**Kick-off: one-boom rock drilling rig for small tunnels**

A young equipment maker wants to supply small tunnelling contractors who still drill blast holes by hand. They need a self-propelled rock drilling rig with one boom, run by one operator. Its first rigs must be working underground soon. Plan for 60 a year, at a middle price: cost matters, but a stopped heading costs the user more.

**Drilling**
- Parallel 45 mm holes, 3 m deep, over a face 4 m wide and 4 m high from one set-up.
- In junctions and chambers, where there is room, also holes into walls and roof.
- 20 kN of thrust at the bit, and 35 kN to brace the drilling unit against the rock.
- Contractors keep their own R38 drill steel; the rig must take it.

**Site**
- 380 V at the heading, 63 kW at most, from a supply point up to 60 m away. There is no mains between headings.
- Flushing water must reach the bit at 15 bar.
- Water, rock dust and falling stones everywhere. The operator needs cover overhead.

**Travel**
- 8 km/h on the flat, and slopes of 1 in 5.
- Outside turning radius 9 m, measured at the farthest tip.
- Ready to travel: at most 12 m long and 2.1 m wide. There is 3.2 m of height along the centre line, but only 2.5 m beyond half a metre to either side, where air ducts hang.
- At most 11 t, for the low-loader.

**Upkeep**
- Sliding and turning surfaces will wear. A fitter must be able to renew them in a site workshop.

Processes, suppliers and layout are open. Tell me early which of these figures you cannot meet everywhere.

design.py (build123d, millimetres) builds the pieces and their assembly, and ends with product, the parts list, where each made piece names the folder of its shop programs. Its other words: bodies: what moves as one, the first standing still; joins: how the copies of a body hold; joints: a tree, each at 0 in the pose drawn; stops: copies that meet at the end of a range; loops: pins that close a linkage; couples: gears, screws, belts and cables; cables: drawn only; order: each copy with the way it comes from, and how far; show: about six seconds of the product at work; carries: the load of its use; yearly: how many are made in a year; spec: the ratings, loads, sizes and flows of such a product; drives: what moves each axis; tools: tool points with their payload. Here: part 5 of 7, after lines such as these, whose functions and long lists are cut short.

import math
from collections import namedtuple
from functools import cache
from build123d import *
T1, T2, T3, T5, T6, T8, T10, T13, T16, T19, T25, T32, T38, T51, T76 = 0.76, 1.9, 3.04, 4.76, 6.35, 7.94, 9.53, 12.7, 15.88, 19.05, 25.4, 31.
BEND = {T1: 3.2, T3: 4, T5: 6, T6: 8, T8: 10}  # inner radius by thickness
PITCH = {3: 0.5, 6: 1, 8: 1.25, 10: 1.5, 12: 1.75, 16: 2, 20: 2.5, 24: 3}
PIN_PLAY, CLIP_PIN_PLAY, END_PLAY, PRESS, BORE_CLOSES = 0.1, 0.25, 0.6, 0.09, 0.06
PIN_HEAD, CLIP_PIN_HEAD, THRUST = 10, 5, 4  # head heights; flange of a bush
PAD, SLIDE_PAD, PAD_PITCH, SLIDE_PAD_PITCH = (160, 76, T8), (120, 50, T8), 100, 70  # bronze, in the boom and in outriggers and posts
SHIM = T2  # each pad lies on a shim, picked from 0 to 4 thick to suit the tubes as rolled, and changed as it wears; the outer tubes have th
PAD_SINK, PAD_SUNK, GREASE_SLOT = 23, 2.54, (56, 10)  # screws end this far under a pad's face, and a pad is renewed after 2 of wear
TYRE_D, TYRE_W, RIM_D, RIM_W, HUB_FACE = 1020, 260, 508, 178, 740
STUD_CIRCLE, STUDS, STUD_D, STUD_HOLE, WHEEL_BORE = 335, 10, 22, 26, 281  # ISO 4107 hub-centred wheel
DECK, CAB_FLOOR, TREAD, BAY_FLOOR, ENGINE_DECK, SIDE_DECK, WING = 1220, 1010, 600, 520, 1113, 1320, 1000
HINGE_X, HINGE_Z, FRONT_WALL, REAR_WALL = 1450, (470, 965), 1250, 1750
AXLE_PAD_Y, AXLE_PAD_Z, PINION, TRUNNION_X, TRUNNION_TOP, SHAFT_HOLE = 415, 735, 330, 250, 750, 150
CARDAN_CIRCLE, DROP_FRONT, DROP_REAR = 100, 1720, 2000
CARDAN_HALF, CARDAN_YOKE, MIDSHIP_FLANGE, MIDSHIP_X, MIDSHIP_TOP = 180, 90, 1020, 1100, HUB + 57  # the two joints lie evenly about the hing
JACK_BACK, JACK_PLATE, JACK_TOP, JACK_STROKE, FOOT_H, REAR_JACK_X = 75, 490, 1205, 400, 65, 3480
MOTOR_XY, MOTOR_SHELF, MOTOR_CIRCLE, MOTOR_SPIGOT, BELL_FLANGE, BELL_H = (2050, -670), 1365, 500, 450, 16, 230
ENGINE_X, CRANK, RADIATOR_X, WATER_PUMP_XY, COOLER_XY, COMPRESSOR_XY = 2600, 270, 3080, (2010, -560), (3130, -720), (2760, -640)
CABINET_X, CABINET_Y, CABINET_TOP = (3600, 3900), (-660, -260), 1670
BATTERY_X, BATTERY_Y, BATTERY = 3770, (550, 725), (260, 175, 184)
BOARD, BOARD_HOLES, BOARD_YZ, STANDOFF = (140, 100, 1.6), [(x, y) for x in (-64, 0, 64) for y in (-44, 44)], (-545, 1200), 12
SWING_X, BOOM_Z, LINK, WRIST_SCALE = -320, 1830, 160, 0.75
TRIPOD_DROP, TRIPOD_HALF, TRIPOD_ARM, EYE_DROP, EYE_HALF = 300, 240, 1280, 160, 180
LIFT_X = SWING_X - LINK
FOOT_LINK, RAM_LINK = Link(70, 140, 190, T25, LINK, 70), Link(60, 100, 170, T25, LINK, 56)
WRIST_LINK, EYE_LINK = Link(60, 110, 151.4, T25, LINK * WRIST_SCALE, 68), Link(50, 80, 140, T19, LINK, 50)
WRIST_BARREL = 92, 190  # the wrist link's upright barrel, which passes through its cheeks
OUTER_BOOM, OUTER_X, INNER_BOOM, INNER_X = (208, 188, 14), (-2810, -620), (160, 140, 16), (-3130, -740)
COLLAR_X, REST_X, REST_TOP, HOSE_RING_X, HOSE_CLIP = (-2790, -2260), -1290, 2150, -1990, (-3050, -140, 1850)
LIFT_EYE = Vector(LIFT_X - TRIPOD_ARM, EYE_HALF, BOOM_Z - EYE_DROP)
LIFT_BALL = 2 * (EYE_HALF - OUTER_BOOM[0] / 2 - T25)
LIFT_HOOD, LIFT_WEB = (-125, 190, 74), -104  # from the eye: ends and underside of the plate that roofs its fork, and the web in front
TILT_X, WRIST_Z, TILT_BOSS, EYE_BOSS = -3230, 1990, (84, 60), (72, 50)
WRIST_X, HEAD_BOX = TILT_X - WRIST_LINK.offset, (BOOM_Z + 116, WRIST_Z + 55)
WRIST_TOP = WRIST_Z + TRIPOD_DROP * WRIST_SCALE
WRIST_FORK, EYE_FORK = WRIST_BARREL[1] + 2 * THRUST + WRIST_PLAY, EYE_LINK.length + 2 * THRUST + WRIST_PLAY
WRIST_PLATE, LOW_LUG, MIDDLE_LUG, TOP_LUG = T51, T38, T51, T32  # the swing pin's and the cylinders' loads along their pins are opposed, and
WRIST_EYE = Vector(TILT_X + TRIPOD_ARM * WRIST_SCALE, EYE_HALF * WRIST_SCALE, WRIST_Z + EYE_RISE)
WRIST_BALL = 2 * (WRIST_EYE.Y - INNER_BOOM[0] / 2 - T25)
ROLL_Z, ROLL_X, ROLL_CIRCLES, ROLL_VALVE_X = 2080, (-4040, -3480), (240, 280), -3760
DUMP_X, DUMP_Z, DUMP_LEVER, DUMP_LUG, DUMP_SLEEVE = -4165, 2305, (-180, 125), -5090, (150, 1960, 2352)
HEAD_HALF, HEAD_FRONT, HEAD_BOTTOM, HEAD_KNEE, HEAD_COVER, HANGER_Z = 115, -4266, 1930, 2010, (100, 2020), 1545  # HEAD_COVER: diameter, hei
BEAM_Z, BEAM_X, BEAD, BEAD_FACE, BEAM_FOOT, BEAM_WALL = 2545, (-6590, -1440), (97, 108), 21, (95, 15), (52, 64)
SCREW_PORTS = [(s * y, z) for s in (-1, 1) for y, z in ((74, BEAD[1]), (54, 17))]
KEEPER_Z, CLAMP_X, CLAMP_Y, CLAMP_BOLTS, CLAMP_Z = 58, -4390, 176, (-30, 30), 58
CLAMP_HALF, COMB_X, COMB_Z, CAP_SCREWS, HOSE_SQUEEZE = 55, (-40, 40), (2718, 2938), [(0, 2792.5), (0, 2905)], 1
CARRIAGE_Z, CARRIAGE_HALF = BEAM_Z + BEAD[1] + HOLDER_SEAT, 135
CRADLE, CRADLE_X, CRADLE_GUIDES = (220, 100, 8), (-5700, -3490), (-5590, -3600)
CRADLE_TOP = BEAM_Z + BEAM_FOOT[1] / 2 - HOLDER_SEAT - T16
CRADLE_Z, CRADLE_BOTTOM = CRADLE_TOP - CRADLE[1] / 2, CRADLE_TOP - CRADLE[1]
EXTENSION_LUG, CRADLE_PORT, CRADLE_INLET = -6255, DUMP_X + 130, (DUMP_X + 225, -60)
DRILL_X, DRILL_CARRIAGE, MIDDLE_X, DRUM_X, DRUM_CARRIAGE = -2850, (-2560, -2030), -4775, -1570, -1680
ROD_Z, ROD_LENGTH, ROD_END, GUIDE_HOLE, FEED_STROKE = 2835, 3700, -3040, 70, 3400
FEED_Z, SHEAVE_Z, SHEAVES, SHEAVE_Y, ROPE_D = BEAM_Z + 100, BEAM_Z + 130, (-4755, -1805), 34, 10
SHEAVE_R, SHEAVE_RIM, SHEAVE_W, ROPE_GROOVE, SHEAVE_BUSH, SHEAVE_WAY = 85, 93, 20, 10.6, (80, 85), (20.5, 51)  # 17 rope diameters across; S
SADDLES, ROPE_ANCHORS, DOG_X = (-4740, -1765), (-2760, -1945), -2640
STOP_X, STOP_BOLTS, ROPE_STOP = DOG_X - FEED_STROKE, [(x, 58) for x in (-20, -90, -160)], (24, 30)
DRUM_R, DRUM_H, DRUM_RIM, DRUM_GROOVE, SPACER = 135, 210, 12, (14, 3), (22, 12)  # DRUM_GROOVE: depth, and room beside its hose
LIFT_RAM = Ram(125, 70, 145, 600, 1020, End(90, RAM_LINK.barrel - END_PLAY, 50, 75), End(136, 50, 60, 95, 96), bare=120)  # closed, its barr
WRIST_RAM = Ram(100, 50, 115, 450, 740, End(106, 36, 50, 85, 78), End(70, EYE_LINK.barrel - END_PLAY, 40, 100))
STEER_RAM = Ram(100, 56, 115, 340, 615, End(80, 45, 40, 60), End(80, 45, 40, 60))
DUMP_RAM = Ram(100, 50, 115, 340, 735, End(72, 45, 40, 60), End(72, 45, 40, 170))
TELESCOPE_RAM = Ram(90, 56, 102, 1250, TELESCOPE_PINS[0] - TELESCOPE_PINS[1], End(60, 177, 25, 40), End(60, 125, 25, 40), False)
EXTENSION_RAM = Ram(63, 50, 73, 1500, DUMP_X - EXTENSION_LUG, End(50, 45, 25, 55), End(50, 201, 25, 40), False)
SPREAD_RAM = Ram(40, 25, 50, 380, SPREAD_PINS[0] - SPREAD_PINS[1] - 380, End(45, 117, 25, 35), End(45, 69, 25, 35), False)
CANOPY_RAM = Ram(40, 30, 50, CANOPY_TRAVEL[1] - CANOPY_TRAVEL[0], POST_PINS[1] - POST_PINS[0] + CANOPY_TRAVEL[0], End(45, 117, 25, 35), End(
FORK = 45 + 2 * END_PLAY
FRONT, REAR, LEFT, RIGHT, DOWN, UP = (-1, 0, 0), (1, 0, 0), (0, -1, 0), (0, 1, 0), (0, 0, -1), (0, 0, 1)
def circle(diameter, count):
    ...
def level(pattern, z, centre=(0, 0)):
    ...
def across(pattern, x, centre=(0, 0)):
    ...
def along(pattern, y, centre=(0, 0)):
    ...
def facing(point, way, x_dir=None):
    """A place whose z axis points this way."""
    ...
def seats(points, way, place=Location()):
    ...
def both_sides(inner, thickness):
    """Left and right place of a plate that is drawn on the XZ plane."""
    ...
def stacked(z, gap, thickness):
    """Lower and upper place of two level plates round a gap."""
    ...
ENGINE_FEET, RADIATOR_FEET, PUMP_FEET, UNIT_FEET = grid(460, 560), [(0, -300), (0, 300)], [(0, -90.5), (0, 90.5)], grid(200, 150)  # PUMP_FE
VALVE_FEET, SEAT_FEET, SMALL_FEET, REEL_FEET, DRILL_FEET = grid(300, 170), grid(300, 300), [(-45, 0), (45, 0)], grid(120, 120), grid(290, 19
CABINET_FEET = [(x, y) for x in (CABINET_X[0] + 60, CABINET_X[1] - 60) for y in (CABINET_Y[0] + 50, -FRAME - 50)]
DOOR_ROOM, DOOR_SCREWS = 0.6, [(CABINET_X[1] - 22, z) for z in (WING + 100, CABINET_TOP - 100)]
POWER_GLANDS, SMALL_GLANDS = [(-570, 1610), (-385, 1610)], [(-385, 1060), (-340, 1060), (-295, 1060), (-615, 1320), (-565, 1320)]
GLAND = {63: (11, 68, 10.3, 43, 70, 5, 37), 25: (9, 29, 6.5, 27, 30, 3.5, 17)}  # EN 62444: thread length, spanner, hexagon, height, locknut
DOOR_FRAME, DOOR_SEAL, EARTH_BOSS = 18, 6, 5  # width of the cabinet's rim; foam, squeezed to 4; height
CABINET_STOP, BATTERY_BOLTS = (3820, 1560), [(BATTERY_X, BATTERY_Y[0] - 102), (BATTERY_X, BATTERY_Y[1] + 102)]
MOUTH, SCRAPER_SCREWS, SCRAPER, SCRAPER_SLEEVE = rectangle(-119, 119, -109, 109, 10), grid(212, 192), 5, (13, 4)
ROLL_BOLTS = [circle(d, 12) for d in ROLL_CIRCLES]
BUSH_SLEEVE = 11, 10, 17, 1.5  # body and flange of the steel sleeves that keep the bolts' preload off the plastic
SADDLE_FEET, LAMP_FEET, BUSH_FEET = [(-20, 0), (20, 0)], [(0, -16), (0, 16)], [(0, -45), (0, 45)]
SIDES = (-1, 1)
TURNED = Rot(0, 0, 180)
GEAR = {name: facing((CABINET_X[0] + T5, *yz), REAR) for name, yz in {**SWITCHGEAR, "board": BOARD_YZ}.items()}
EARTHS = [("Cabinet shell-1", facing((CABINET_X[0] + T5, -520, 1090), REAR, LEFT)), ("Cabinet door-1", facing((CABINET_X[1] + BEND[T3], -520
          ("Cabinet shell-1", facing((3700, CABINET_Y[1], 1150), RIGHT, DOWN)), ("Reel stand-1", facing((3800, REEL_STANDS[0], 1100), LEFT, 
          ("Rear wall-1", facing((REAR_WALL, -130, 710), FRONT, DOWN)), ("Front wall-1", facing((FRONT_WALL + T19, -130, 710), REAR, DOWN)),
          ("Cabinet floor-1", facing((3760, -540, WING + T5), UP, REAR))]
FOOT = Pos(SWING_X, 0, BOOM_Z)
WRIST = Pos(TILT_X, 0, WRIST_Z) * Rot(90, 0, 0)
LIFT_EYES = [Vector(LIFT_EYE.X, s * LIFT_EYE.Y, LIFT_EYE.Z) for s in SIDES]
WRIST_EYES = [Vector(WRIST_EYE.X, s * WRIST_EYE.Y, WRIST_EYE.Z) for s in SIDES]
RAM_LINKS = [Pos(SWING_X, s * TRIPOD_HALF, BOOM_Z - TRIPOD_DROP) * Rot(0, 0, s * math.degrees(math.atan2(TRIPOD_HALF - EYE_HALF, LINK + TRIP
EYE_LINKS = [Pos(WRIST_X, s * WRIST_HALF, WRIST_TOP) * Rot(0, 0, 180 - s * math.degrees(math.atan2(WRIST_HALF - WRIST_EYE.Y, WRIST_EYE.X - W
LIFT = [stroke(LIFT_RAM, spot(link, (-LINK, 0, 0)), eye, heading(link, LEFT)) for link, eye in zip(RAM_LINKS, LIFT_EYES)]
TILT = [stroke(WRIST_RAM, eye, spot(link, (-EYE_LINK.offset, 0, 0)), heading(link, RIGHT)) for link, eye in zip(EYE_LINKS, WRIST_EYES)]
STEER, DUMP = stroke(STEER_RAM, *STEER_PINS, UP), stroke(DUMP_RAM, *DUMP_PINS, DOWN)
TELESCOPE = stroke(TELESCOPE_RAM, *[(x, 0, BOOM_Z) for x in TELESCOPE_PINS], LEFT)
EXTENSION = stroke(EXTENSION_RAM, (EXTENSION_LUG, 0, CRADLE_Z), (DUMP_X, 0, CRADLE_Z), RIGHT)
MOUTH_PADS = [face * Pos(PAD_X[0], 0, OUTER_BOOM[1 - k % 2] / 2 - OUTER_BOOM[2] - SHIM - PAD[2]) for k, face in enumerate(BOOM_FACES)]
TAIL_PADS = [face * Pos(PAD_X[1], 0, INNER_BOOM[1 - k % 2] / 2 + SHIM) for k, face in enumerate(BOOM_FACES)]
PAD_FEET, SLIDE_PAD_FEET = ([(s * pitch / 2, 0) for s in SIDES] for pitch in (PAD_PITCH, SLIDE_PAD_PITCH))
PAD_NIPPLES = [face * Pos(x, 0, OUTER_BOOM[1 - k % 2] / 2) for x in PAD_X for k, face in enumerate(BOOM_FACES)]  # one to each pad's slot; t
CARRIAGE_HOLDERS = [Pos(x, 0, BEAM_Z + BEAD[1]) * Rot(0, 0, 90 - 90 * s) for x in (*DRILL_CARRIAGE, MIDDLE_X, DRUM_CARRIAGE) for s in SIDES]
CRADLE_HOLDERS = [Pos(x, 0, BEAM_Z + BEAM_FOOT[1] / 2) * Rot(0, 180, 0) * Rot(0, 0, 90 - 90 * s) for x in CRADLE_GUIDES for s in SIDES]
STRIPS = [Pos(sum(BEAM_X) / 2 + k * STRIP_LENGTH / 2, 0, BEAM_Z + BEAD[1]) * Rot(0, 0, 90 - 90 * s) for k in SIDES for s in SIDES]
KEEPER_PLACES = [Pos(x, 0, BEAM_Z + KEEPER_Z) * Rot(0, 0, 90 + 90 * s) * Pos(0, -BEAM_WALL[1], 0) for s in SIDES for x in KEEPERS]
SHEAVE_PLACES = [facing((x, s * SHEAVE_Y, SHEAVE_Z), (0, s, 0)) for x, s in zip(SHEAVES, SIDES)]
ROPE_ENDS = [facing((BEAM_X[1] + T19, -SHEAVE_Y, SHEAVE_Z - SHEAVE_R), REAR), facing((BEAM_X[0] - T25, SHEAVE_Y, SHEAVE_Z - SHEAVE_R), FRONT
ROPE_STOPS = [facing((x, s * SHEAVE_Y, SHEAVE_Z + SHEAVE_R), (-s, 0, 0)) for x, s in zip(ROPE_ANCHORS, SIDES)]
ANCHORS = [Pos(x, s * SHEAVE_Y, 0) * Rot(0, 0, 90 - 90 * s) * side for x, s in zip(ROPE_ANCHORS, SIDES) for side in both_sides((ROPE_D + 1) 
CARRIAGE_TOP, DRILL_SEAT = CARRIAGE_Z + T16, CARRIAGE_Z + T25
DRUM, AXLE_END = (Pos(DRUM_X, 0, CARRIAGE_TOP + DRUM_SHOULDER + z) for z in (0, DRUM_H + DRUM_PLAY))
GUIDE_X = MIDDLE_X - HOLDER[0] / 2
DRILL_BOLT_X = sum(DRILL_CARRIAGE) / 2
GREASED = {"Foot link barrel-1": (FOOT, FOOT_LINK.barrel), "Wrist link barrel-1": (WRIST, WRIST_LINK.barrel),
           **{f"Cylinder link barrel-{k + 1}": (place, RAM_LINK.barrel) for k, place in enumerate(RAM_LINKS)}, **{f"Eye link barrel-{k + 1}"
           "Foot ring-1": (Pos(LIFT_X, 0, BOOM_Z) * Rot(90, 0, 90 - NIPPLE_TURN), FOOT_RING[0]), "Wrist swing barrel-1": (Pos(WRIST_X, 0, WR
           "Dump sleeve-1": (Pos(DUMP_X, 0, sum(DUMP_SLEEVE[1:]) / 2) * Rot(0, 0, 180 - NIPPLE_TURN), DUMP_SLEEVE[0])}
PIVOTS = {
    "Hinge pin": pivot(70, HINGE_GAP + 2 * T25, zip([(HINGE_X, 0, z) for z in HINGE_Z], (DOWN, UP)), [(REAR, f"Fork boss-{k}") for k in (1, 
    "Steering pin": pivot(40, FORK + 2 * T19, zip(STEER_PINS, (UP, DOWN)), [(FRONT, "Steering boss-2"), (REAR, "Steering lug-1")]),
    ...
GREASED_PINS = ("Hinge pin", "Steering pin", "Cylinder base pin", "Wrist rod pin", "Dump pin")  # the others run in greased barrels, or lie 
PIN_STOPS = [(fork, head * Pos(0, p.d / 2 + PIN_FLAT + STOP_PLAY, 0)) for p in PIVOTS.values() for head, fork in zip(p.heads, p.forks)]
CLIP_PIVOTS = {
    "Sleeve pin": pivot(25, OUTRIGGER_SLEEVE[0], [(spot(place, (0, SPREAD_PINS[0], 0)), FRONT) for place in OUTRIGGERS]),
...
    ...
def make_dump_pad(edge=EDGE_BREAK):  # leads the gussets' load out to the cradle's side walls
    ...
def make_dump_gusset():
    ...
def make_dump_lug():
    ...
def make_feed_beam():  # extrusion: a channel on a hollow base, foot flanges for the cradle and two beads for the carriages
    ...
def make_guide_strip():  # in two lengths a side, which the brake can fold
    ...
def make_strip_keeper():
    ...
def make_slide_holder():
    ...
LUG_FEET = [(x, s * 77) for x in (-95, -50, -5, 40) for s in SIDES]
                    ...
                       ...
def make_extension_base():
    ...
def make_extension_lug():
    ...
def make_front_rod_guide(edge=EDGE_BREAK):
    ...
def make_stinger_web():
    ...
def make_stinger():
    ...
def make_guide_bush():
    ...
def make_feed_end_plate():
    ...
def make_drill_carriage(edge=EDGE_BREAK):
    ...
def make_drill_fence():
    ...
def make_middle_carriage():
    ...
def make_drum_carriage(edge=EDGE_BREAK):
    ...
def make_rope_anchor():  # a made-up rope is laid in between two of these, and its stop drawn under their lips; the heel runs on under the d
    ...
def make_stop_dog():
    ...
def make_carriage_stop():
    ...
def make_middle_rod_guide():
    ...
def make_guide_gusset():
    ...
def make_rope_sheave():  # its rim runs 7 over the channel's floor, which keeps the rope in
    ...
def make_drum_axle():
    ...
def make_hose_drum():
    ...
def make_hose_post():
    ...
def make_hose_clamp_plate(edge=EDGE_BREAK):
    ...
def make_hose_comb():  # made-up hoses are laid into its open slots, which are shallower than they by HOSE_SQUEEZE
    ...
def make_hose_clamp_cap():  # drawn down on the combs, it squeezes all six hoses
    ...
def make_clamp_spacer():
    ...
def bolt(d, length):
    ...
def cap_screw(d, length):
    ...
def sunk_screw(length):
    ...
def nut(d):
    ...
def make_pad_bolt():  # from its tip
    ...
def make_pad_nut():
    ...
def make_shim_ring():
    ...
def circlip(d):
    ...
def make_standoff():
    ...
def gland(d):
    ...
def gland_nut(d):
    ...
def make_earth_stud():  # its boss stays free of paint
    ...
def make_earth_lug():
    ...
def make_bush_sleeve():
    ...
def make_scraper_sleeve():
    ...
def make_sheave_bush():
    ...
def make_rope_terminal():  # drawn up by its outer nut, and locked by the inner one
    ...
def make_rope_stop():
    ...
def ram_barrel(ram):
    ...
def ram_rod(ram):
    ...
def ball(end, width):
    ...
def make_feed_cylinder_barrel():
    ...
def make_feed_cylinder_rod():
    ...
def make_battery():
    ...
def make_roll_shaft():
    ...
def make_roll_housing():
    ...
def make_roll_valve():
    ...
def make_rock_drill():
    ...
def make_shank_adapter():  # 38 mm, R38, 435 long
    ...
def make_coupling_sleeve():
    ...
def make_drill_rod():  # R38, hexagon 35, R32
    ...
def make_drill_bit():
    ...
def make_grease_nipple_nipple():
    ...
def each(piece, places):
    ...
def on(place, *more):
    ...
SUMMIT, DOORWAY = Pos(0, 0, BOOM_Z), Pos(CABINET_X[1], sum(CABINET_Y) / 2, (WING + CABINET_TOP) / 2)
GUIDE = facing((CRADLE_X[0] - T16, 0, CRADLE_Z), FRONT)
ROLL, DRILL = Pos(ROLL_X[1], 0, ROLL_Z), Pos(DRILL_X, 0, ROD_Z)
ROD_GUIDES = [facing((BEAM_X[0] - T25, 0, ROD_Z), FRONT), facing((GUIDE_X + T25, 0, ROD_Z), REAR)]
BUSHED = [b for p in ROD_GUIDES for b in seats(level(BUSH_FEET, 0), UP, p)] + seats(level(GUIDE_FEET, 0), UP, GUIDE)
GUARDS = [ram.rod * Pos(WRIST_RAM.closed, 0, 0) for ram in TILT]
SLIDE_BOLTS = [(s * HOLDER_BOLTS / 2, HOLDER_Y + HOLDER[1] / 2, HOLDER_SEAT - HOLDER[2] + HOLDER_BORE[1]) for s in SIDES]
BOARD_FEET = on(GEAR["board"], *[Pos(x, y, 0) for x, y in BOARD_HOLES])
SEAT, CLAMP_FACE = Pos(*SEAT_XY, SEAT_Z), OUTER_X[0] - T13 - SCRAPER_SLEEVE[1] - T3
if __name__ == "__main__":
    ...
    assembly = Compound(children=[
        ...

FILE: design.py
        Pos(BATTERY_X, 0, WING) * make_battery_tray(),  # Battery tray-1
        *each(make_battery(), [Pos(BATTERY_X, y, WING) for y in BATTERY_Y]),  # Battery
        Pos(BATTERY_X, 0, WING + BATTERY[2]) * make_battery_clamp(),  # Battery clamp-1
        *each(bolt(10, 200), seats(level(BATTERY_BOLTS, WING + BATTERY[2] + T5), UP)),  # Battery bolt
        Pos(0, 0, 0) * make_cabinet_shell(),  # Cabinet shell-1
        Pos(0, 0, WING) * make_cabinet_floor(),  # Cabinet floor-1
        Pos(0, 0, CABINET_TOP - T5) * make_cabinet_roof(),  # Cabinet roof-1
        DOORWAY * Pos(-T5, 0, 0) * make_cabinet_rim(),  # Cabinet rim-1
        DOORWAY * Pos(BEND[T3] - DOOR_SEAL, 0, 0) * make_door_seal(),  # Door seal-1
        Pos(0, 0, 0) * make_cabinet_door(),  # Cabinet door-1
        *each(bolt(10, 16), seats(level(CABINET_FEET, WING + T5), UP)),  # Cabinet bolt, thread lock
        *each(bolt(6, 16), [b for y, s in zip(CABINET_Y, SIDES) for b in seats(along(DOOR_SCREWS, y + s * (DOOR_ROOM + T3)), (0, s, 0))]),  # Door screw, thread lock
        *each(gland(63), seats(across(POWER_GLANDS, CABINET_X[0]), FRONT)),  # Gland 63
        *each(gland_nut(63), seats(across(POWER_GLANDS, CABINET_X[0] + T5), REAR)),  # Gland nut 63
        *each(gland(25), seats(across(SMALL_GLANDS, CABINET_X[0]), FRONT)),  # Gland 25
        *each(gland_nut(25), seats(across(SMALL_GLANDS, CABINET_X[0] + T5), REAR)),  # Gland nut 25
        *each(make_earth_stud(), [p for _, p in EARTHS]),  # Earth stud
        *each(make_earth_lug(), [p * Pos(0, 0, EARTH_BOSS) for _, p in EARTHS]),  # Earth lug
        *each(nut(8), [p * Pos(0, 0, EARTH_BOSS + 2) for _, p in EARTHS]),  # Earth nut
        GEAR["board"] * Pos(0, 0, STANDOFF) * make_controller_board(),  # Controller board-1
        *each(make_standoff(), BOARD_FEET),  # Standoff
        *each(cap_screw(3, 6), [p * Pos(0, 0, STANDOFF + BOARD[2]) for p in BOARD_FEET]),  # Board screw
        # cross links
        FOOT * make_foot_link_barrel(),  # Foot link barrel-1
        *each(make_foot_link_cheek(), cheeks(FOOT, FOOT_LINK)),  # Foot link cheek
        *each(make_cylinder_link_barrel(), RAM_LINKS),  # Cylinder link barrel
        *each(make_cylinder_link_cheek(), [c for p in RAM_LINKS for c in cheeks(p, RAM_LINK)]),  # Cylinder link cheek
        WRIST * make_wrist_link_barrel(),  # Wrist link barrel-1
        *each(make_wrist_link_cheek(), cheeks(WRIST, WRIST_LINK)),  # Wrist link cheek
        *each(make_eye_link_barrel(), EYE_LINKS),  # Eye link barrel
        *each(make_eye_link_cheek(), [c for p in EYE_LINKS for c in cheeks(p, EYE_LINK)]),  # Eye link cheek
        *each(make_bush_70(), barrel_ends(FOOT, FOOT_LINK) + [facing((LIFT_X, s * (FOOT_LINK.barrel - END_PLAY) / 2, BOOM_Z), (0, s, 0)) * Pos(0, 0, -THRUST) for s in SIDES]),  # Bush 70
        GREASED["Wrist swing barrel-1"][0] * make_wrist_swing_barrel(),  # Wrist swing barrel-1
        *each(make_bush_60(), barrel_ends(WRIST, WRIST_LINK) + [facing((WRIST_X, 0, WRIST_Z + s * WRIST_BARREL[1] / 2), (0, 0, s)) for s in SIDES] + [b for p in RAM_LINKS for b in barrel_ends(p, RAM_LINK)]),  # Bush 60
        *each(make_bush_50(), [b for p in EYE_LINKS for b in barrel_ends(p, EYE_LINK)]),  # Bush 50
        # outer boom
        SUMMIT * make_outer_boom_tube(),  # Outer boom tube-1
        Pos(OUTER_X[1], 0, BOOM_Z) * make_boom_end_plate(),  # Boom end plate-1
        *each(make_boom_foot_lug(), [Pos(LIFT_X, s * ((FOOT_LINK.barrel - END_PLAY) / 2 - THRUST), BOOM_Z) * Rot(90 * s, 0, 0) * TURNED for s in SIDES]),  # Boom foot lug
        GREASED["Foot ring-1"][0] * make_foot_ring(),  # Foot ring-1
        *each(make_mouth_plate(), on(SUMMIT, *both_sides(OUTER_BOOM[0] / 2, T8))),  # Mouth plate
        Pos(OUTER_X[0] - T13, 0, BOOM_Z) * make_mouth_frame(),  # Mouth frame-1
        Pos(OUTER_X[0] - T13 - SCRAPER, 0, BOOM_Z) * make_boom_scraper(),  # Boom scraper-1
        *each(make_scraper_sleeve(), seats(across(SCRAPER_SCREWS, OUTER_X[0] - T13), FRONT, SUMMIT)),  # Scraper sleeve
        Pos(CLAMP_FACE, 0, BOOM_Z) * make_scraper_clamp(),  # Scraper clamp-1
        *each(bolt(8, 20), seats(across(SCRAPER_SCREWS, CLAMP_FACE), FRONT, SUMMIT)),  # Scraper screw
        *each(make_mouth_pad(), MOUTH_PADS),  # Mouth pad
        *each(make_pad_bolt(), [b for p in MOUTH_PADS for b in seats(level(PAD_FEET, PAD_SUNK), UP, p)]),  # Pad bolt
        *each(make_pad_nut(), [b for p in PAD_NIPPLES[:4] for b in seats(level(PAD_FEET, 0), UP, p)]),  # Pad nut
        *each(make_mouth_shim(), [p * Pos(0, 0, PAD[2]) for p in MOUTH_PADS]),  # Mouth shim
        *each(make_pad_shim(), [p * Pos(0, 0, -SHIM) for p in TAIL_PADS]),  # Pad shim
        *each(make_lift_lug(), on(Pos(LIFT_EYE.X, 0, LIFT_EYE.Z), *both_sides(OUTER_BOOM[0] / 2, T25))),  # Lift lug
        *each(make_lift_outer_lug(), on(Pos(LIFT_EYE.X, 0, LIFT_EYE.Z), *both_sides(EYE_HALF + LIFT_BALL / 2, T25))),  # Lift outer lug
        *each(make_lift_lug_web(), [Pos(eye + Vector(LIFT_WEB, 0, 0)) for eye in LIFT_EYES]),  # Lift lug web
        *each(make_lift_lug_roof(), [Pos(eye + Vector(0, 0, LIFT_HOOD[2])) for eye in LIFT_EYES]),  # Lift lug roof
        *each(make_feed_rest(), [Pos(REST_X - 50, 0, 0), Pos(REST_X + 50 - T10, 0, 0)]),  # Feed rest
        Pos(REST_X, 0, REST_TOP - T10) * make_feed_rest_top(),  # Feed rest top-1
        *each(make_hose_ring(), [Pos(HOSE_RING_X, 0, BOOM_Z - OUTER_BOOM[1] / 2)]),  # Hose ring
        *each(ram_barrel(LIFT_RAM), [ram.barrel for ram in LIFT]),  # Lift cylinder barrel
        *each(ram_rod(LIFT_RAM), [ram.rod for ram in LIFT]),  # Lift cylinder rod
        *each(ball(LIFT_RAM.tip, LIFT_BALL - END_PLAY), seats(LIFT_EYES, RIGHT)),  # Lift cylinder ball
        TELESCOPE.barrel * ram_barrel(TELESCOPE_RAM),  # Telescope cylinder barrel-1
        TELESCOPE.rod * ram_rod(TELESCOPE_RAM),  # Telescope cylinder rod-1
        # inner boom and wrist
        SUMMIT * make_inner_boom_tube(),  # Inner boom tube-1
        Pos(INNER_X[0] - T10, 0, BOOM_Z) * make_inner_boom_cap(),  # Inner boom cap-1
        *each(make_tail_pad(), TAIL_PADS),  # Tail pad
        *each(sunk_screw(20), [b for p in TAIL_PADS for b in seats(level(PAD_FEET, PAD[2] - PAD_SUNK), UP, p)]),  # Pad screw
        *each(make_boom_head_plate(), both_sides(INNER_BOOM[0] / 2, T25)),  # Boom head plate
        *each(make_tilt_boss(), on(Pos(TILT_X, 0, WRIST_Z), *both_sides(INNER_BOOM[0] / 2, T25))),  # Tilt boss
        *each(make_eye_boss(), on(Pos(WRIST_EYE.X, 0, WRIST_EYE.Z), *both_sides(INNER_BOOM[0] / 2, T25))),  # Eye boss
        *each(make_boom_head_cover(), [Pos(0, 0, HEAD_BOX[0] + 3), Pos(0, 0, HEAD_BOX[1] - 3 - T16)]),  # Boom head cover
        Pos(HOSE_CLIP) * make_hose_clip(),  # Hose clip-1
        ROLL * make_wrist_plate(),  # Wrist plate-1
        Pos(WRIST_X, 0, WRIST_Z - WRIST_FORK / 2 - LOW_LUG) * TURNED * make_wrist_lug(),  # Wrist lug-1
        Pos(WRIST_X, 0, WRIST_Z + WRIST_FORK / 2) * make_wrist_middle_lug(),  # Wrist middle lug-1
        Pos(WRIST_X, 0, WRIST_TOP + EYE_FORK / 2) * make_wrist_link_lug(),  # Wrist link lug-1
        *each(ram_barrel(WRIST_RAM), [ram.barrel for ram in TILT]),  # Wrist cylinder barrel
        *each(ram_rod(WRIST_RAM), [ram.rod for ram in TILT]),  # Wrist cylinder rod
        *each(ball(WRIST_RAM.base, WRIST_BALL), seats(WRIST_EYES, RIGHT)),  # Wrist cylinder ball
        *each(make_rod_guard(), GUARDS),  # Rod guard
        *each(bolt(8, 16), [b for p in GUARDS for b in seats([(-70, s * 16, 82) for s in SIDES], UP, p)]),  # Guard screw, thread lock
        # roll-over, head and cradle
        ROLL * make_roll_shaft(),  # Roll actuator shaft-1
        ROLL * make_roll_housing(),  # Roll actuator housing-1
        *each(bolt(16, 65), seats(across(ROLL_BOLTS[1], -36), FRONT, ROLL)),  # Actuator bolt
        *each(bolt(16, 50), seats(across(ROLL_BOLTS[0], ROLL_X[0] + 30, (0, ROLL_Z)), REAR)),  # Head bolt
        Pos(ROLL_VALVE_X, 0, ROLL_Z + 106) * make_roll_valve(),  # Roll valve-1
        *each(bolt(8, 70), seats(level(SMALL_FEET, ROLL_Z + 164, (ROLL_VALVE_X, 0)), UP)),  # Roll valve bolt
        Pos(ROLL_X[0] - T25, 0, 0) * make_head_flange(),  # Head flange-1
        *each(make_head_cheek(), on(Pos((ROLL_X[0] - T25 + HEAD_FRONT + T10) / 2, 0, 0), TURNED, Location())),  # Head cheek
        Pos(HEAD_FRONT, 0, 0) * make_head_front(),  # Head front-1
        Pos(HEAD_FRONT - T5, 0, HEAD_COVER[1]) * make_head_cover(),  # Head cover-1
        Pos(DUMP_X, 0, HEAD_KNEE + 8) * make_head_floor(),  # Head floor-1
        *each(make_dump_lever(), on(Pos(DUMP_X, 0, 0), *stacked(DUMP_Z, FORK, T19))),  # Dump lever
        GREASED["Dump sleeve-1"][0] * make_dump_sleeve(),  # Dump sleeve-1
        *each(make_bush_100(), [facing((DUMP_X, 0, z), (0, 0, s)) for z, s in zip(DUMP_SLEEVE[1:], SIDES)]),  # Bush 100
        Pos(HEAD_FRONT - T10, 0, HANGER_Z) * make_hose_hanger(),  # Hose hanger-1
        Pos(DUMP_X, 0, 0) * make_dump_spindle(),  # Dump spindle-1
        Pos(DUMP_X, 0, DUMP_SLEEVE[1] - THRUST - END_PLAY - T10) * make_spindle_washer(),  # Spindle washer-1
        *each(bolt(12, 25), seats(level(circle(56, 4), DUMP_SLEEVE[1] - THRUST - END_PLAY - T10, (DUMP_X, 0)), DOWN)),  # Spindle bolt, thread lock
        Pos(0, 0, CRADLE_Z) * make_cradle_tube(),  # Cradle tube-1
        *each(make_cradle_doubler(), on(Pos(DUMP_X, 0, CRADLE_Z), *both_sides(CRADLE[0] / 2, T6))),  # Cradle doubler
        Pos(DUMP_X, 0, CRADLE_BOTTOM - T32) * make_cradle_pad(),  # Cradle pad-1
        Pos(CRADLE_X[0] - T16, 0, CRADLE_Z) * make_cradle_end_plate(),  # Cradle end plate-1
        GUIDE * make_barrel_guide(),  # Barrel guide-1
        *each(make_cradle_guide_plate(), [Pos(x, 0, CRADLE_TOP) for x in CRADLE_GUIDES]),  # Cradle guide plate

        Pos(DUMP_LUG, 0, CRADLE_BOTTOM - T19) * make_dump_pad(),  # Dump pad-1
        *each(make_dump_gusset(), on(Pos(DUMP_LUG, 0, DUMP_Z), *both_sides(48, T13))),  # Dump gusset
        *each(make_dump_lug(), on(Pos(DUMP_LUG, 0, 0), *stacked(DUMP_Z, FORK, T19))),  # Dump lug
        DUMP.barrel * ram_barrel(DUMP_RAM),  # Dump cylinder barrel-1
        DUMP.rod * ram_rod(DUMP_RAM),  # Dump cylinder rod-1
        EXTENSION.barrel * ram_barrel(EXTENSION_RAM),  # Extension cylinder barrel-1
        EXTENSION.rod * ram_rod(EXTENSION_RAM),  # Extension cylinder rod-1
        # feed
        Pos(0, 0, BEAM_Z) * make_feed_beam(),  # Feed beam-1
        *each(make_guide_strip(), STRIPS),  # Guide strip
        *each(make_strip_keeper(), KEEPER_PLACES),  # Strip keeper
        *each(bolt(6, 16), [p * facing((0, -T5, 0), LEFT) for p in KEEPER_PLACES]),  # Keeper screw
        *each(make_slide_holder(), CARRIAGE_HOLDERS + CRADLE_HOLDERS),  # Slide holder
        *each(make_v_slide(), CARRIAGE_HOLDERS),  # V slide
        *each(make_foot_slide(), CRADLE_HOLDERS),  # Foot slide
        *each(cap_screw(12, 70), [b for p in CARRIAGE_HOLDERS + CRADLE_HOLDERS for b in seats(SLIDE_BOLTS, DOWN, p)]),  # Holder bolt
        Pos(EXTENSION_LUG, 0, BEAM_Z - T10) * make_extension_base(),  # Extension base-1
        *each(make_extension_lug(), on(Pos(EXTENSION_LUG, 0, CRADLE_Z), *both_sides(FORK / 2, T16))),  # Extension lug
        *each(bolt(12, 25), seats(level(LUG_FEET, BEAM_Z - T10, (EXTENSION_LUG, 0)), DOWN)),  # Lug bolt
        Pos(BEAM_X[0] - T25, 0, 0) * make_front_rod_guide(),  # Front rod guide-1
        Pos(BEAM_X[0] - T25, T25 / 2, 0) * make_stinger_web(),  # Stinger web-1
        *each(make_stinger(), seats([(BEAM_X[0] - T25 - 150, 0, 2707), (BEAM_X[0] - T25 - 130, 0, 2588)], FRONT)),  # Stinger
        *each(make_guide_bush(), ROD_GUIDES),  # Guide bush
        *each(make_bush_sleeve(), BUSHED),  # Bush sleeve
        *each(bolt(8, 25), [p * Pos(0, 0, BUSH_SLEEVE[1] + BUSH_SLEEVE[3]) for p in BUSHED]),  # Bush bolt
        Pos(BEAM_X[1], 0, 0) * make_feed_end_plate(),  # Feed end plate-1
        *each(bolt(12, 45), seats(across(SCREW_PORTS, BEAM_X[0] - T25, (0, BEAM_Z)), FRONT) + seats(across(SCREW_PORTS, BEAM_X[1] + T19, (0, BEAM_Z)), REAR)),  # Beam end bolt
        Pos(0, 0, FEED_Z) * make_feed_cylinder_barrel(),  # Feed cylinder barrel-1
        Pos(0, 0, FEED_Z) * make_feed_cylinder_rod(),  # Feed cylinder rod-1
        facing((BEAM_X[1] + T19, 0, FEED_Z), REAR) * nut(24),  # Feed rod nut-1
        *each(make_rope_sheave(), SHEAVE_PLACES),  # Rope sheave
        *each(make_sheave_bush(), SHEAVE_PLACES),  # Sheave bush
        *each(make_rope_terminal(), ROPE_ENDS),  # Rope terminal
        *each(nut(16), [seat for p, plate in zip(ROPE_ENDS, (T19, T25)) for seat in (p * facing((0, 0, -plate), DOWN), p)]),  # Rope nut
        Pos(0, 0, CARRIAGE_Z) * make_drill_carriage(),  # Drill carriage-1
        Pos(DRILL_CARRIAGE[0] + 30, T10 + 3 - CARRIAGE_HALF, DRILL_SEAT) * make_drill_fence(),  # Drill fence-1
        *each(make_rope_anchor(), ANCHORS),  # Rope anchor
        *each(make_rope_stop(), ROPE_STOPS),  # Rope stop
        Pos(DOG_X, 0, 0) * make_stop_dog(),  # Stop dog-1
        Pos(STOP_X, BEAM_WALL[0], BEAM_Z) * make_carriage_stop(),  # Carriage stop-1
        *each(bolt(12, 25), seats(along(STOP_BOLTS, BEAM_WALL[1], (STOP_X, BEAM_Z)), RIGHT)),  # Stop bolt
        Pos(0, 0, CARRIAGE_Z) * make_middle_carriage(),  # Middle carriage-1
        Pos(GUIDE_X, 0, 0) * make_middle_rod_guide(),  # Middle rod guide-1
        *each(make_guide_gusset(), on(Pos(GUIDE_X + T25, 0, CARRIAGE_TOP), *both_sides(SHEAVE_WAY[1] + 3, T10))),  # Guide gusset
        Pos(0, 0, CARRIAGE_Z) * make_drum_carriage(),  # Drum carriage-1
        *each(bolt(12, 35), [b for x in SADDLES for b in seats(level(SADDLE_FEET, CARRIAGE_TOP, (x, 0)), UP)]),  # Saddle bolt
        Pos(DRUM_X, 0, CARRIAGE_TOP) * make_drum_axle(),  # Drum axle-1
        DRUM * make_hose_drum(),  # Hose drum-1
        Pos(DRUM_CARRIAGE - 118, 0, 0) * make_hose_post(),  # Hose post-1
        Pos(CLAMP_X, CLAMP_Y + T6, 0) * make_hose_clamp_plate(),  # Hose clamp plate-1
        *each(make_hose_comb(), [Pos(CLAMP_X + x - T19 / 2, 0, 0) for x in COMB_X]),  # Hose comb
        Pos(CLAMP_X, DRUM_R, 0) * make_hose_clamp_cap(),  # Hose clamp cap-1
        *each(bolt(8, 55), seats(along(CAP_SCREWS, CLAMP_Y + T6, (CLAMP_X, 0)), RIGHT)),  # Cap screw, thread lock
        *each(make_clamp_spacer(), seats([(CLAMP_X + x, CLAMP_Y, BEAM_Z + CLAMP_Z) for x in CLAMP_BOLTS], LEFT)),  # Clamp spacer
        *each(bolt(10, 130), seats([(CLAMP_X + x, CLAMP_Y + T6, BEAM_Z + CLAMP_Z) for x in CLAMP_BOLTS], RIGHT)),  # Clamp bolt
        DRILL * make_rock_drill(),  # Rock drill-1
        DRILL * make_shank_adapter(),  # Shank adapter-1
        *each(bolt(16, 45), seats(level(DRILL_FEET, DRILL_SEAT + 24, (DRILL_BOLT_X, 0)), UP)),  # Drill bolt
        Pos(ROD_END, 0, ROD_Z) * make_coupling_sleeve(),  # Coupling sleeve-1
        Pos(ROD_END, 0, ROD_Z) * make_drill_rod(),  # Drill rod-1
        Pos(ROD_END - ROD_LENGTH, 0, ROD_Z) * make_drill_bit(),  # Drill bit-1
        # pins
        *each(make_hinge_pin(), PIVOTS["Hinge pin"].heads),  # Hinge pin
        *each(make_steering_pin(), PIVOTS["Steering pin"].heads),  # Steering pin
        *each(make_swing_pin(), PIVOTS["Swing pin"].heads),  # Swing pin
        *each(make_lift_pin(), PIVOTS["Lift pin"].heads),  # Lift pin
        *each(make_cylinder_link_pin(), PIVOTS["Cylinder link pin"].heads),  # Cylinder link pin
        *each(make_cylinder_base_pin(), PIVOTS["Cylinder base pin"].heads),  # Cylinder base pin
        *each(make_lift_eye_pin(), PIVOTS["Lift eye pin"].heads),  # Lift eye pin
        *each(make_tilt_pin(), PIVOTS["Tilt pin"].heads),  # Tilt pin
        *each(make_wrist_swing_pin(), PIVOTS["Wrist swing pin"].heads),  # Wrist swing pin
        *each(make_wrist_link_pin(), PIVOTS["Wrist link pin"].heads),  # Wrist link pin
        *each(make_wrist_rod_pin(), PIVOTS["Wrist rod pin"].heads),  # Wrist rod pin
        *each(make_wrist_eye_pin(), PIVOTS["Wrist eye pin"].heads),  # Wrist eye pin
        *each(make_dump_pin(), PIVOTS["Dump pin"].heads),  # Dump pin
        *each(make_pin_stop(), [place for _, place in PIN_STOPS]),  # Pin stop
        *each(make_sleeve_pin(), CLIP_PIVOTS["Sleeve pin"].heads),  # Sleeve pin
        *each(make_outrigger_pin(), CLIP_PIVOTS["Outrigger pin"].heads),  # Outrigger pin
        *each(make_canopy_base_pin(), CLIP_PIVOTS["Canopy base pin"].heads),  # Canopy base pin
        *each(make_post_pin(), CLIP_PIVOTS["Post pin"].heads),  # Post pin
        *each(make_telescope_base_pin(), CLIP_PIVOTS["Telescope base pin"].heads),  # Telescope base pin
        *each(make_telescope_rod_pin(), CLIP_PIVOTS["Telescope rod pin"].heads),  # Telescope rod pin
        *each(make_cradle_pin(), CLIP_PIVOTS["Cradle pin"].heads),  # Cradle pin
        *each(make_extension_pin(), CLIP_PIVOTS["Extension pin"].heads),  # Extension pin
        *each(make_end_washer_70(), pin_ends(PIVOTS, 70)),  # End washer 70
        *each(make_end_washer_60(), pin_ends(PIVOTS, 60)),  # End washer 60
        *each(make_end_washer_50(), pin_ends(PIVOTS, 50)),  # End washer 50
        *each(make_end_washer_40(), [*pin_ends(PIVOTS, 40), AXLE_END]),  # End washer 40
        *each(bolt(12, 25), [p * Pos(0, 0, T6) for p in (*pin_ends(PIVOTS), AXLE_END)]),  # Pin bolt, thread lock
        *each(make_grease_nipple_nipple(), [head * Pos(0, 0, PIN_HEAD) for name in GREASED_PINS for head in PIVOTS[name].heads]),  # Pin nipple
        *each(make_grease_nipple_nipple(), [place * nipple_seat(d) for place, d in GREASED.values()] + PAD_NIPPLES),  # Barrel nipple
        *each(circlip(25), pin_ends(CLIP_PIVOTS, 25)),  # Circlip 25
        *each(make_shim_ring(), pin_ends(CLIP_PIVOTS, 25)),  # Shim ring
        *each(circlip(80), [p * Pos(0, 0, SHEAVE_W / 2 + 0.35) for p in SHEAVE_PLACES]),  # Circlip 80
    ])


# ---------------------------------------------------------------- pieces
S355, S235, BRONZE, ALUMINIUM_BRONZE = "structural steel S355", "mild steel S235", "phosphor bronze", "bronze CuAl10"
YELLOW, GREY, BLACK, BLUE, GREEN, RED = "#f5b000 paint", "#45464a paint", "#17181a paint", "#1f4f96 paint", "#2fa56c paint", "#e01020 plastic"
PIECES = {}


def made(material, finish, *names, **more):
    for name in names:
        PIECES[name] = {"folder": name.lower().replace(" ", "_"), "material": material, "finish": finish, **more}


def bought(what, *parts):
    """A unit as sold; each of its parts is (name, finish, kilograms) and may add its material and threads."""
    for name, finish, kilograms, *more in parts:
        PIECES[name] = {"bought": what, "material": "steel", "finish": finish, "grams": round(1000 * kilograms, 1), **(more[0] if more else {})}


def threads(d, starts, way, depth, male=False, pitch=None):
    return [{"male": male, "d": d, "pitch": pitch or PITCH[d], "from": list(p), "to": list(Vector(p) + Vector(way) * depth)} for p in starts]


def cylinder(name, ram, duty, width=None, **rod):
    """An oil cylinder, whose mass follows from its tube, rod and eyes."""
    what = f"{name.lower()} cylinder, hydraulic {ram.bore}/{ram.rod} x {ram.stroke}, 210 bar, {duty}"
    kilograms = lambda d, length: 7.85e-6 * math.pi / 4 * d * d * length
    tube = kilograms(ram.tube, ram.closed) - kilograms(ram.bore, ram.closed - 120)
    bought(what, (f"{name} cylinder barrel", BLACK, round(tube, 1)), (f"{name} cylinder rod", "chrome", round(kilograms(ram.rod, ram.closed) + kilograms(ram.bore, ram.bore / 2), 1), rod))
    if width:
        bought(what, (f"{name} cylinder ball", "steel", round(kilograms(max(ram.base.ball, ram.tip.ball), width) / 3 + 0.1, 1)))


made(S355, YELLOW, "Front side plate", "Front deck", "Bulkhead", "Cab floor", "Front wall", "Axle pad", "Hinge tongue", "Tongue boss", "Steering lug", "Outrigger sleeve", "Support plate", "Support rib", "Support cap",
     "Swing lug", "Cylinder lug", "Post sleeve", "Outrigger beam", "Jack plate", "Jack cap", "Canopy post", "Roof beam", "Roof fascia", "Roof rib", "Rear side plate", "Rear wall", "Engine deck",
     "Hinge fork", "Fork boss", "Axle bearer", "Tail beam", "Motor shelf", "Motor gusset", "Motor strut", "Reel stand", "Foot link barrel", "Foot link cheek", "Cylinder link barrel", "Cylinder link cheek",
     "Wrist link barrel", "Wrist link cheek", "Eye link barrel", "Eye link cheek", "Outer boom tube", "Boom end plate", "Boom foot lug", "Foot ring", "Mouth plate", "Mouth frame", "Lift lug", "Lift outer lug",
     "Lift lug web", "Feed rest", "Feed rest top", "Hose ring", "Inner boom cap", "Boom head plate", "Tilt boss", "Eye boss", "Boom head cover", "Wrist plate", "Wrist lug", "Wrist swing barrel", "Wrist link lug", "Head flange",
     "Head floor", "Dump lever", "Dump sleeve", "Hose hanger", "Cradle tube", "Cradle pad", "Cradle guide plate", "Dump pad", "Dump gusset", "Dump lug", "Extension base", "Extension lug", "Front rod guide",
     "Stinger web", "Stinger", "Feed end plate", "Drill carriage", "Rope anchor", "Stop dog", "Carriage stop", "Middle carriage", "Middle rod guide", "Guide gusset", "Drum carriage", "Hose post", "Spindle washer",
     "End washer 70", "End washer 60", "End washer 50", "End washer 40", "Pin stop", "Steering beam", "Steering boss", "Bearing bridge", "Lock lug", "Lift lug roof", "Cradle end plate", "Cradle doubler",
     "Support web", "Support back", "Swing lug web", "Lug gusset", "Wrist middle lug", "Roof beam stub", "Hose clip", "Steering stop")
made(S235, YELLOW, "Nose plate", "Nose cheek", "Nose guard", "Nose guard rib", "Front fender", "Tool box", "Tool box end", "Console wall", "Console top", "Side panel", "Seat stand", "Grab rail",
     "Jack channel", "Roof", "Tail cap", "Bay floor", "Rear fender", "Fender skirt", "Left side deck", "Right side deck", "Engine cover side", "Engine cover lid", "Hood", "Hood end",
     "Oil tank base", "Oil tank shell", "Oil tank end", "Fuel tank base", "Fuel tank shell", "Fuel tank end", "Reel flange", "Reel core", "Battery tray", "Battery clamp", "Cabinet shell", "Cabinet floor",
     "Cabinet roof", "Cabinet rim", "Cabinet door", "Head cheek", "Head front", "Hose clamp plate", "Hose comb", "Clamp spacer", "Scraper clamp", "Footwell", "Oil tank baffle", "Front skirt", "Head cover", "Drill fence",
     "Floor edge", "Side panel rib", "Hose clamp cap")
made(S355, "#c0281e paint", "Lock bar")
made("stainless steel 304", "stainless steel", "Mouth shim", "Pad shim", "Slide shim", "Hinge shim")
made(S235, GREY, "Bumper side", "Bumper front", "Left bumper top", "Right bumper top")
made(S235, BLACK, "Rod guard", "Strip keeper")
made(S355, BLACK, "Jack foot", threads=threads(24, [(0, 0, FOOT_H)], DOWN, 31))
made(S355, "steel", "Drum axle")
made("alloy steel 42CrMo4", "chrome", "Inner boom tube")
made("alloy steel 42CrMo4", "steel", *PIVOTS, "Dump spindle")
made("alloy steel 42CrMo4", "zinc steel", *CLIP_PIVOTS)
made("steel C45", "zinc steel", "Rope sheave")
made(BRONZE, "bronze", "Hinge bush", "Bush 100", "Mouth pad", "Tail pad", "Slide pad")
made(ALUMINIUM_BRONZE, "bronze", "Bush 70", "Bush 60", "Bush 50")  # the pivots of foot and wrist: CuAl10Fe5Ni5 tube, EN 1982 CC333G
made("aluminium 6061-T6", "aluminium", "Feed beam")
made("aluminium 6061-T6", YELLOW, "Slide holder")
made("stainless spring steel 301", "stainless steel", "Guide strip")
made("acetal (POM)", "black plastic", "V slide", "Foot slide", "Guide bush", "Barrel guide")
made("PA6", "black plastic", "Hose drum")
made("rubber NBR", "black rubber", "Boom scraper")
made("foam", "black rubber", "Door seal")
made("FR4", "green", "Controller board")

# All hexagon bolts are class 10.9, and all screws and nuts are set with thread lock
for name, size in {"Jack bolt": "12x40", "Lamp bolt, thread lock": "8x20", "Seat bolt": "8x25", "Valve bolt": "10x25", "Axle bolt": "20x55", "Trunnion bolt": "20x70", "Travel motor bolt": "16x40",
                   "Cardan bolt": "12x25", "Engine bolt": "16x40", "Radiator bolt": "12x25", "Motor bolt": "16x90", "Pump bolt": "16x45", "Unit bolt": "10x20", "Cover bolt, thread lock": "8x12",
                   "Lid screw, thread lock": "6x16", "Hood bolt, thread lock": "8x20", "Tank bolt, thread lock": "12x20", "Reel bolt": "12x25", "Battery bolt": "10x200", "Cabinet bolt, thread lock": "10x16", "Door screw, thread lock": "6x16",
                   "Scraper screw": "8x20", "Cap screw, thread lock": "8x55", "Guard screw, thread lock": "8x16", "Actuator bolt": "16x65", "Head bolt": "16x50", "Roll valve bolt": "8x70", "Spindle bolt, thread lock": "12x25",
                   "Keeper screw": "6x16", "Lug bolt": "12x25", "Beam end bolt": "12x45", "Saddle bolt": "12x35", "Clamp bolt": "10x130", "Drill bolt": "16x45",
                   "Pin bolt, thread lock": "12x25", "Stop bolt": "12x25", "Bush bolt": "8x25", "Pedal bolt, thread lock": "8x16", "Midship bolt, thread lock": "16x35", "Fairlead bolt, thread lock": "10x20",
                   "Lock bolt": "24x80"}.items():
    PIECES[name] = {"bought": f"ISO4017 M{size}"}
for name, what in {"Unit screw": "ISO4762 M6x20", "Box screw": "ISO4762 M6x16", "Earth nut": "ISO4032 M8", "Board screw": "ISO4762 M3x6", "Pad screw": "ISO10642 M8x20",
                   "Slide screw": "ISO10642 M8x16", "Holder bolt": "ISO4762 M12x70", "Rope nut": "ISO4032 M16", "Feed rod nut": "ISO4032 M24", "Lock nut": "ISO4032 M24",
                   "Motor nut": "ISO4032 M16", "Motor washer": "ISO7089 M16", "Pad nut": "ISO4035 M20"}.items():
    PIECES[name] = {"bought": what}
PIECES["Keeper screw"]["finish"] = "blackened steel"

HELD = "load-holding valve and SSI linear encoder"
cylinder("Lift", LIFT_RAM, f"rod side proof to hold 350 bar, {HELD}", LIFT_BALL)
cylinder("Wrist", WRIST_RAM, HELD, WRIST_BALL, threads=threads(8, [(WRIST_RAM.closed - 70, s * 16, 82 - T3) for s in SIDES], DOWN, 18))
for name, ram in {"Steering": STEER_RAM, "Dump": DUMP_RAM, "Telescope": TELESCOPE_RAM, "Extension": EXTENSION_RAM}.items():
    cylinder(name, ram, HELD)
cylinder("Outrigger", SPREAD_RAM, "lock valve")
cylinder("Canopy", CANOPY_RAM, "lock valve")
bought("jack cylinder, hydraulic 80/63 x 400, 210 bar, lock valve", ("Jack cylinder barrel", BLACK, 24), ("Jack cylinder rod", "chrome", 16, {"threads": threads(24, [(0, 0, FOOT_H)], DOWN, 28, True)}))
bought("feed cylinder, hydraulic 63/40 x 1700, 210 bar, with greased sheave journals, load-holding valve and SSI linear encoder",
       ("Feed cylinder barrel", BLACK, 36, {"threads": threads(12, [p for x in SADDLES for p in level(SADDLE_FEET, CARRIAGE_Z - FEED_Z, (x, 0))], DOWN, 22)}),
       ("Feed cylinder rod", "chrome", 21, {"threads": threads(24, [(BEAM_X[1], 0, 0)], REAR, 46, True)}))
bought("helical hydraulic rotary actuator, 360 degrees, 10200 N m driving and 25000 N m holding at 207 bar, with bearings and SSI encoder", ("Roll actuator shaft", BLACK, 70),
       ("Roll actuator housing", BLACK, 95, {"threads": threads(8, level(SMALL_FEET, 106, (ROLL_VALVE_X - ROLL_X[1], 0)), DOWN, 16)}))
bought("double counterbalance valve, 210 bar", ("Roll valve", YELLOW, 6))
bought("hydraulic rock drill 15 kW, 60 to 100 Hz, with rotation motor 640 N m, 340 rpm", ("Rock drill", GREEN, 166),
       ("Shank adapter", "blackened steel", 4, {"threads": threads(38, [(ROD_END - DRILL_X, 0, 0)], REAR, 85, True, 12.7)}))
bought("coupling sleeve R38, 55 x 170", ("Coupling sleeve", "blackened steel", 1.7, {"threads": threads(38, [(-85, 0, 0)], REAR, 170, False, 12.7)}))
bought("drifter rod R38, hexagon 35, R32, 3700", ("Drill rod", "blackened steel", 29, {"threads": threads(38, [(0, 0, 0)], FRONT, 85, True, 12.7) + threads(32, [(-ROD_LENGTH, 0, 0)], REAR, 70, True, 12.7)}))
bought("button bit 45, R32", ("Drill bit", "#c8963c paint", 0.8, {"threads": threads(32, [(0, 0, 0)], REAR, 60, False, 12.7)}))
bought("drive axle with bevel and planetary gearbox 18:1, differential, wet service brakes and spring-applied parking brakes 30000 N m", ("Axle housing", GREY, 300),
       ("Axle pinion", "steel", 6, {"threads": threads(12, across(circle(CARDAN_CIRCLE, 4), PINION), FRONT, 14)}),
       ("Axle hub", YELLOW, 75, {"threads": threads(STUD_D, level(circle(STUD_CIRCLE, STUDS), HUB_FACE), UP, 45, True, 1.5)}))
bought("axle trunnion bearing block 150, bronze lined", ("Trunnion block", GREY, 24))
bought("flanged wheel nut M22 x 1.5, DIN 74361 H", ("Wheel nut", YELLOW, 0.17, {"threads": threads(STUD_D, [(0, 0, 0)], UP, 27, False, 1.5)}))
bought("wheel 7.0-20, 10 holes on 335, with mining tyre 9.00-20", ("Wheel rim", YELLOW, 42), ("Tyre", "black rubber", 72, {"material": "rubber"}))
bought("variable hydraulic travel motor 160 to 60 cm3, 400 bar, with flushing valve, drop gearbox 2.5:1, speed encoder and RS-485 control 24 V", ("Travel motor", GREY, 150),
       ("Travel motor shaft", "steel", 9, {"threads": threads(12, across(circle(CARDAN_CIRCLE, 4), DROP_FRONT - REAR_WALL - T19), REAR, 14) + threads(12, across(circle(CARDAN_CIRCLE, 4), DROP_REAR - REAR_WALL - T19), FRONT, 14)}))
bought("centre cardan shaft 2500 N m, with two joints, slip spline and midship bearing", ("Cardan yoke", BLACK, 2.5), ("Cardan cross", "steel", 0.6), ("Cardan sleeve", BLACK, 3.2), ("Cardan slip shaft", BLACK, 2.8),
       ("Midship bearing", GREY, 4), ("Midship shaft", BLACK, 5, {"threads": threads(12, across(circle(CARDAN_CIRCLE, 4), MIDSHIP_FLANGE - HINGE_X + CARDAN_HALF), REAR, 14)}))
bought("cardan shaft 2500 N m, 690 long, with two joints and slip spline", ("Front cardan shaft", BLACK, 13))
bought("cardan shaft 2500 N m, 420 long, with two joints and slip spline", ("Rear cardan shaft", BLACK, 10))
bought("diesel engine 55 kW, four cylinders, with electronic governor actuator and speed pickup, air cleaner, exhaust purifier, starter and alternator", ("Crankshaft", "steel", 55),
       ("Diesel engine", GREY, 345, {"threads": threads(16, [(-400, y, CRANK) for _, y in PUMP_FEET], REAR, 30)}))
bought("closed-loop axial piston pump 71 cm3 with charge pump, gear pump 19 cm3 and RS-485 displacement control 24 V, SAE C", ("Travel pump", BLACK, 58), ("Travel pump shaft", "steel", 4))
bought("engine radiator 60 kW with air-blast oil cooler 15 kW", ("Radiator", BLACK, 58))
bought("IEC induction motor 250M V1, 55 kW, 380 V, 1480 rpm", ("Motor rotor", "steel", 125), ("Electric motor", BLUE, 295))
bought("bell housing 550 to SAE C", ("Bell housing", YELLOW, 48, {"threads": threads(16, level(PUMP_FEET, BELL_FLANGE - BELL_H), UP, 28)}))
bought("jaw coupling, bore 65 keyed and SAE C splined", ("Shaft coupling", "steel", 9))
bought("tandem hydraulic pump 100 + 35 cm3, 230 bar, with power regulator and relief valve, SAE C", ("Drilling pump", BLACK, 81), ("Drilling pump shaft", "steel", 4))
bought("flushing water pump 4 kW, 380 V, 66 L/min", ("Water pump", "#1668d0 paint", 52))
bought("water-cooled oil cooler 25 kW with 10 micron return filter", ("Oil cooler", GREY, 42))
bought("compressor 4 kW, 380 V, 0.6 m3/min, with oil-mist lubricator", ("Compressor", GREY, 75))
bought("weld-in filler neck with breather cap", ("Filler neck", "zinc steel", 0.9))
bought("weld-in tank connector, bore 40", ("Oil port", YELLOW, 0.22))
bought("weld-in suction connector, bore 65, with shut-off flap", ("Suction port", YELLOW, 0.4))
bought("weld-in cleaning cover 280, with its seal and screws", ("Cleaning cover", YELLOW, 7))
bought("weld-in sight glass for oil level, with thermometer", ("Level gauge", "steel", 0.3))
bought("weld-in socket G3/4 with drain plug", ("Drain plug", "steel", 0.17))
bought("four-roller fairlead for cable to 45 mm, 360 wide", ("Fairlead", "zinc steel", 14))
bought("dual-circuit hydraulic brake valve with pedal", ("Brake pedal", BLACK, 4.5))
bought("travel pedal 24 V, RS-485, sprung to neutral", ("Travel pedal", BLACK, 1.8, {"material": "aluminium"}))
bought("brake charging valve with two accumulators, and parking brake solenoid valve 24 V, RS-485", ("Brake block", BLACK, 11))
bought("water solenoid valve G1, 24 V, RS-485, 20 bar, with flow switch", ("Water valve", BLACK, 2.4, {"material": "brass"}))
bought("twin proportional pilot relief valve 20 to 210 bar, 24 V, RS-485, with pressure sensors", ("Thrust valve", BLACK, 4.5))
bought("weld-in fuel pickup with dip tube", ("Fuel pickup", "zinc steel", 1.3))
bought("hydraulic reel motor 400 N m with brake and SSI encoder", ("Reel motor", BLACK, 17), ("Reel motor shaft", "steel", 3))
bought("slip ring 4 x 160 A, 690 V, with bearing", ("Slip ring", GREY, 16), ("Slip ring rotor", "steel", 3))
bought("trailing cable 3 x 70 mm2 with earths, 37 mm, 70 m", ("Mains cable", "black rubber", 245, {"material": "rubber"}))
bought("lead-acid battery 12 V 70 Ah", ("Battery", "black plastic", 18, {"material": "PP"}))
bought("proportional valve bank, 7 sections, 24 V, RS-485", ("Valve bank", BLACK, 40))
for name, what, finish, kilograms in [("Joystick", "boom joystick 24 V, RS-485", "black plastic", 0.6), ("Drilling keypad", "drilling keypad 24 V, RS-485", "black plastic", 0.7),
                                      ("Steering unit", "hydraulic steering unit with wheel", "black plastic", 9), ("Gas sensor", "methane sensor 24 V, RS-485", "grey plastic", 0.6),
                                      ("Radio receiver", "remote control receiver 24 V, RS-485", "grey plastic", 0.3), ("Junction box", "junction box IP66 with terminals and cable glands", "grey plastic", 0.5),
                                      ("Battery isolator", "two-pole battery isolator 24 V 250 A, with a 30 A fuse on its second outlet", "black plastic", 0.9), ("Beacon", "LED beacon 24 V 10 W", RED, 0.5),
                                      ("Main breaker", "circuit breaker 160 A with earth-fault relay", "grey plastic", 2.5), ("Motor starter", "star-delta starter 55 kW with overload and phase-sequence relays, and two 4 kW contactors with 10 A breakers, 24 V coils", "grey plastic", 9),
                                      ("Battery charger", "battery charger 380 V to 24 V 20 A, fused on both sides", "grey plastic", 3), ("Seat", "high-backed suspension seat with belt and seat switch", "black plastic", 28),
                                      ("Driving panel", "driving panel 24 V, RS-485, with key start switch, throttle, direction and parking brake switches and reset button", "black plastic", 0.5),
                                      ("Safety relay", "two-channel safety relay 24 V, EN ISO 13849 PL e, with force-guided contacts 8 A, cross-fault detection and monitored reset", "grey plastic", 0.4),
                                      ("Encoder module", "encoder input module 24 V, RS-485, IP67, with 12 SSI inputs and their supplies", "grey plastic", 0.7),
                                      ("Engine controller", "electronic engine speed controller 24 V, RS-485, IP67, with governor actuator driver and 10 A fuse", "black plastic", 0.7),
                                      ("Start relay", "sealed start relay 24 V 70 A, coil 0.15 A, with 40 A fuse", "black plastic", 0.25),
                                      ("Breaker handle", "padlockable rotary handle with shaft and door interlock for the main breaker, IP65", RED, 0.5)]:
    bought(what, (name, finish, kilograms, {"material": "PA6"}))
bought("emergency stop button 22 mm, 40 mm head, twist release, 2 NC", ("Stop button body", "black plastic", 0.014, {"material": "PA6", "threads": threads(22, [(0, 0, -13)], UP, 12.5, True, 1.5)}),
       ("Stop button head", RED, 0.014, {"material": "PA6"}), ("Stop button contacts", "grey plastic", 0.028, {"material": "PA6"}),
       ("Stop button nut", "grey plastic", 0.004, {"material": "PA6", "threads": threads(22, [(0, 0, -8)], UP, 6, False, 1.5)}))
for name, what, kilograms in (("Work lamp", "LED work lamp 24 V 40 W", 2.2), ("Spot lamp", "LED spot lamp 24 V 18 W", 0.9)):
    bought(what, (name, BLACK, kilograms, {"material": "aluminium", "threads": threads(8, level(LAMP_FEET, 0), DOWN, 18)}), (f"{name} lens", "white plastic", 0.1, {"material": "PC"}))
for d, cables, body, locknut in ((63, "34 to 45", 0.554, 0.037), (25, "10 to 17", 0.073, 0.007)):
    bought(f"long-thread gland M{d} x 1.5 with locknut, for cable of {cables} mm, IP68", (f"Gland {d}", "nickel-plated", body, {"material": "brass", "threads": threads(d, [(0, 0, 0)], DOWN, GLAND[d][0], True, 1.5)}),
           (f"Gland nut {d}", "nickel-plated", locknut, {"material": "brass", "threads": threads(d, [(0, 0, 0)], UP, GLAND[d][5], False, 1.5)}))
for d, kilograms in ((6, 0.01), (8, 0.014)):
    bought(f"flanged round weld nut M{d}, closed end", (f"Weld nut {d}", YELLOW, kilograms, {"material": S235, "threads": threads(d, [(0, 0, 0)], UP, d + 6)}))
bought("weld-on earth boss 22 with M8 stud", ("Earth stud", "copper plated steel", 0.019, {"material": S235, "threads": threads(8, [(0, 0, EARTH_BOSS)], UP, 11, True)}))
bought("tubular cable lug 35 mm2, hole 8.4", ("Earth lug", "tin", 0.015, {"material": "copper"}))
bought("male-female hexagon standoff M3 x 12 + 6", ("Standoff", "brass", 0.0025, {"material": "brass", "threads": threads(3, [(0, 0, 0)], DOWN, 6, True) + threads(3, [(0, 0, STANDOFF)], DOWN, 7)}))
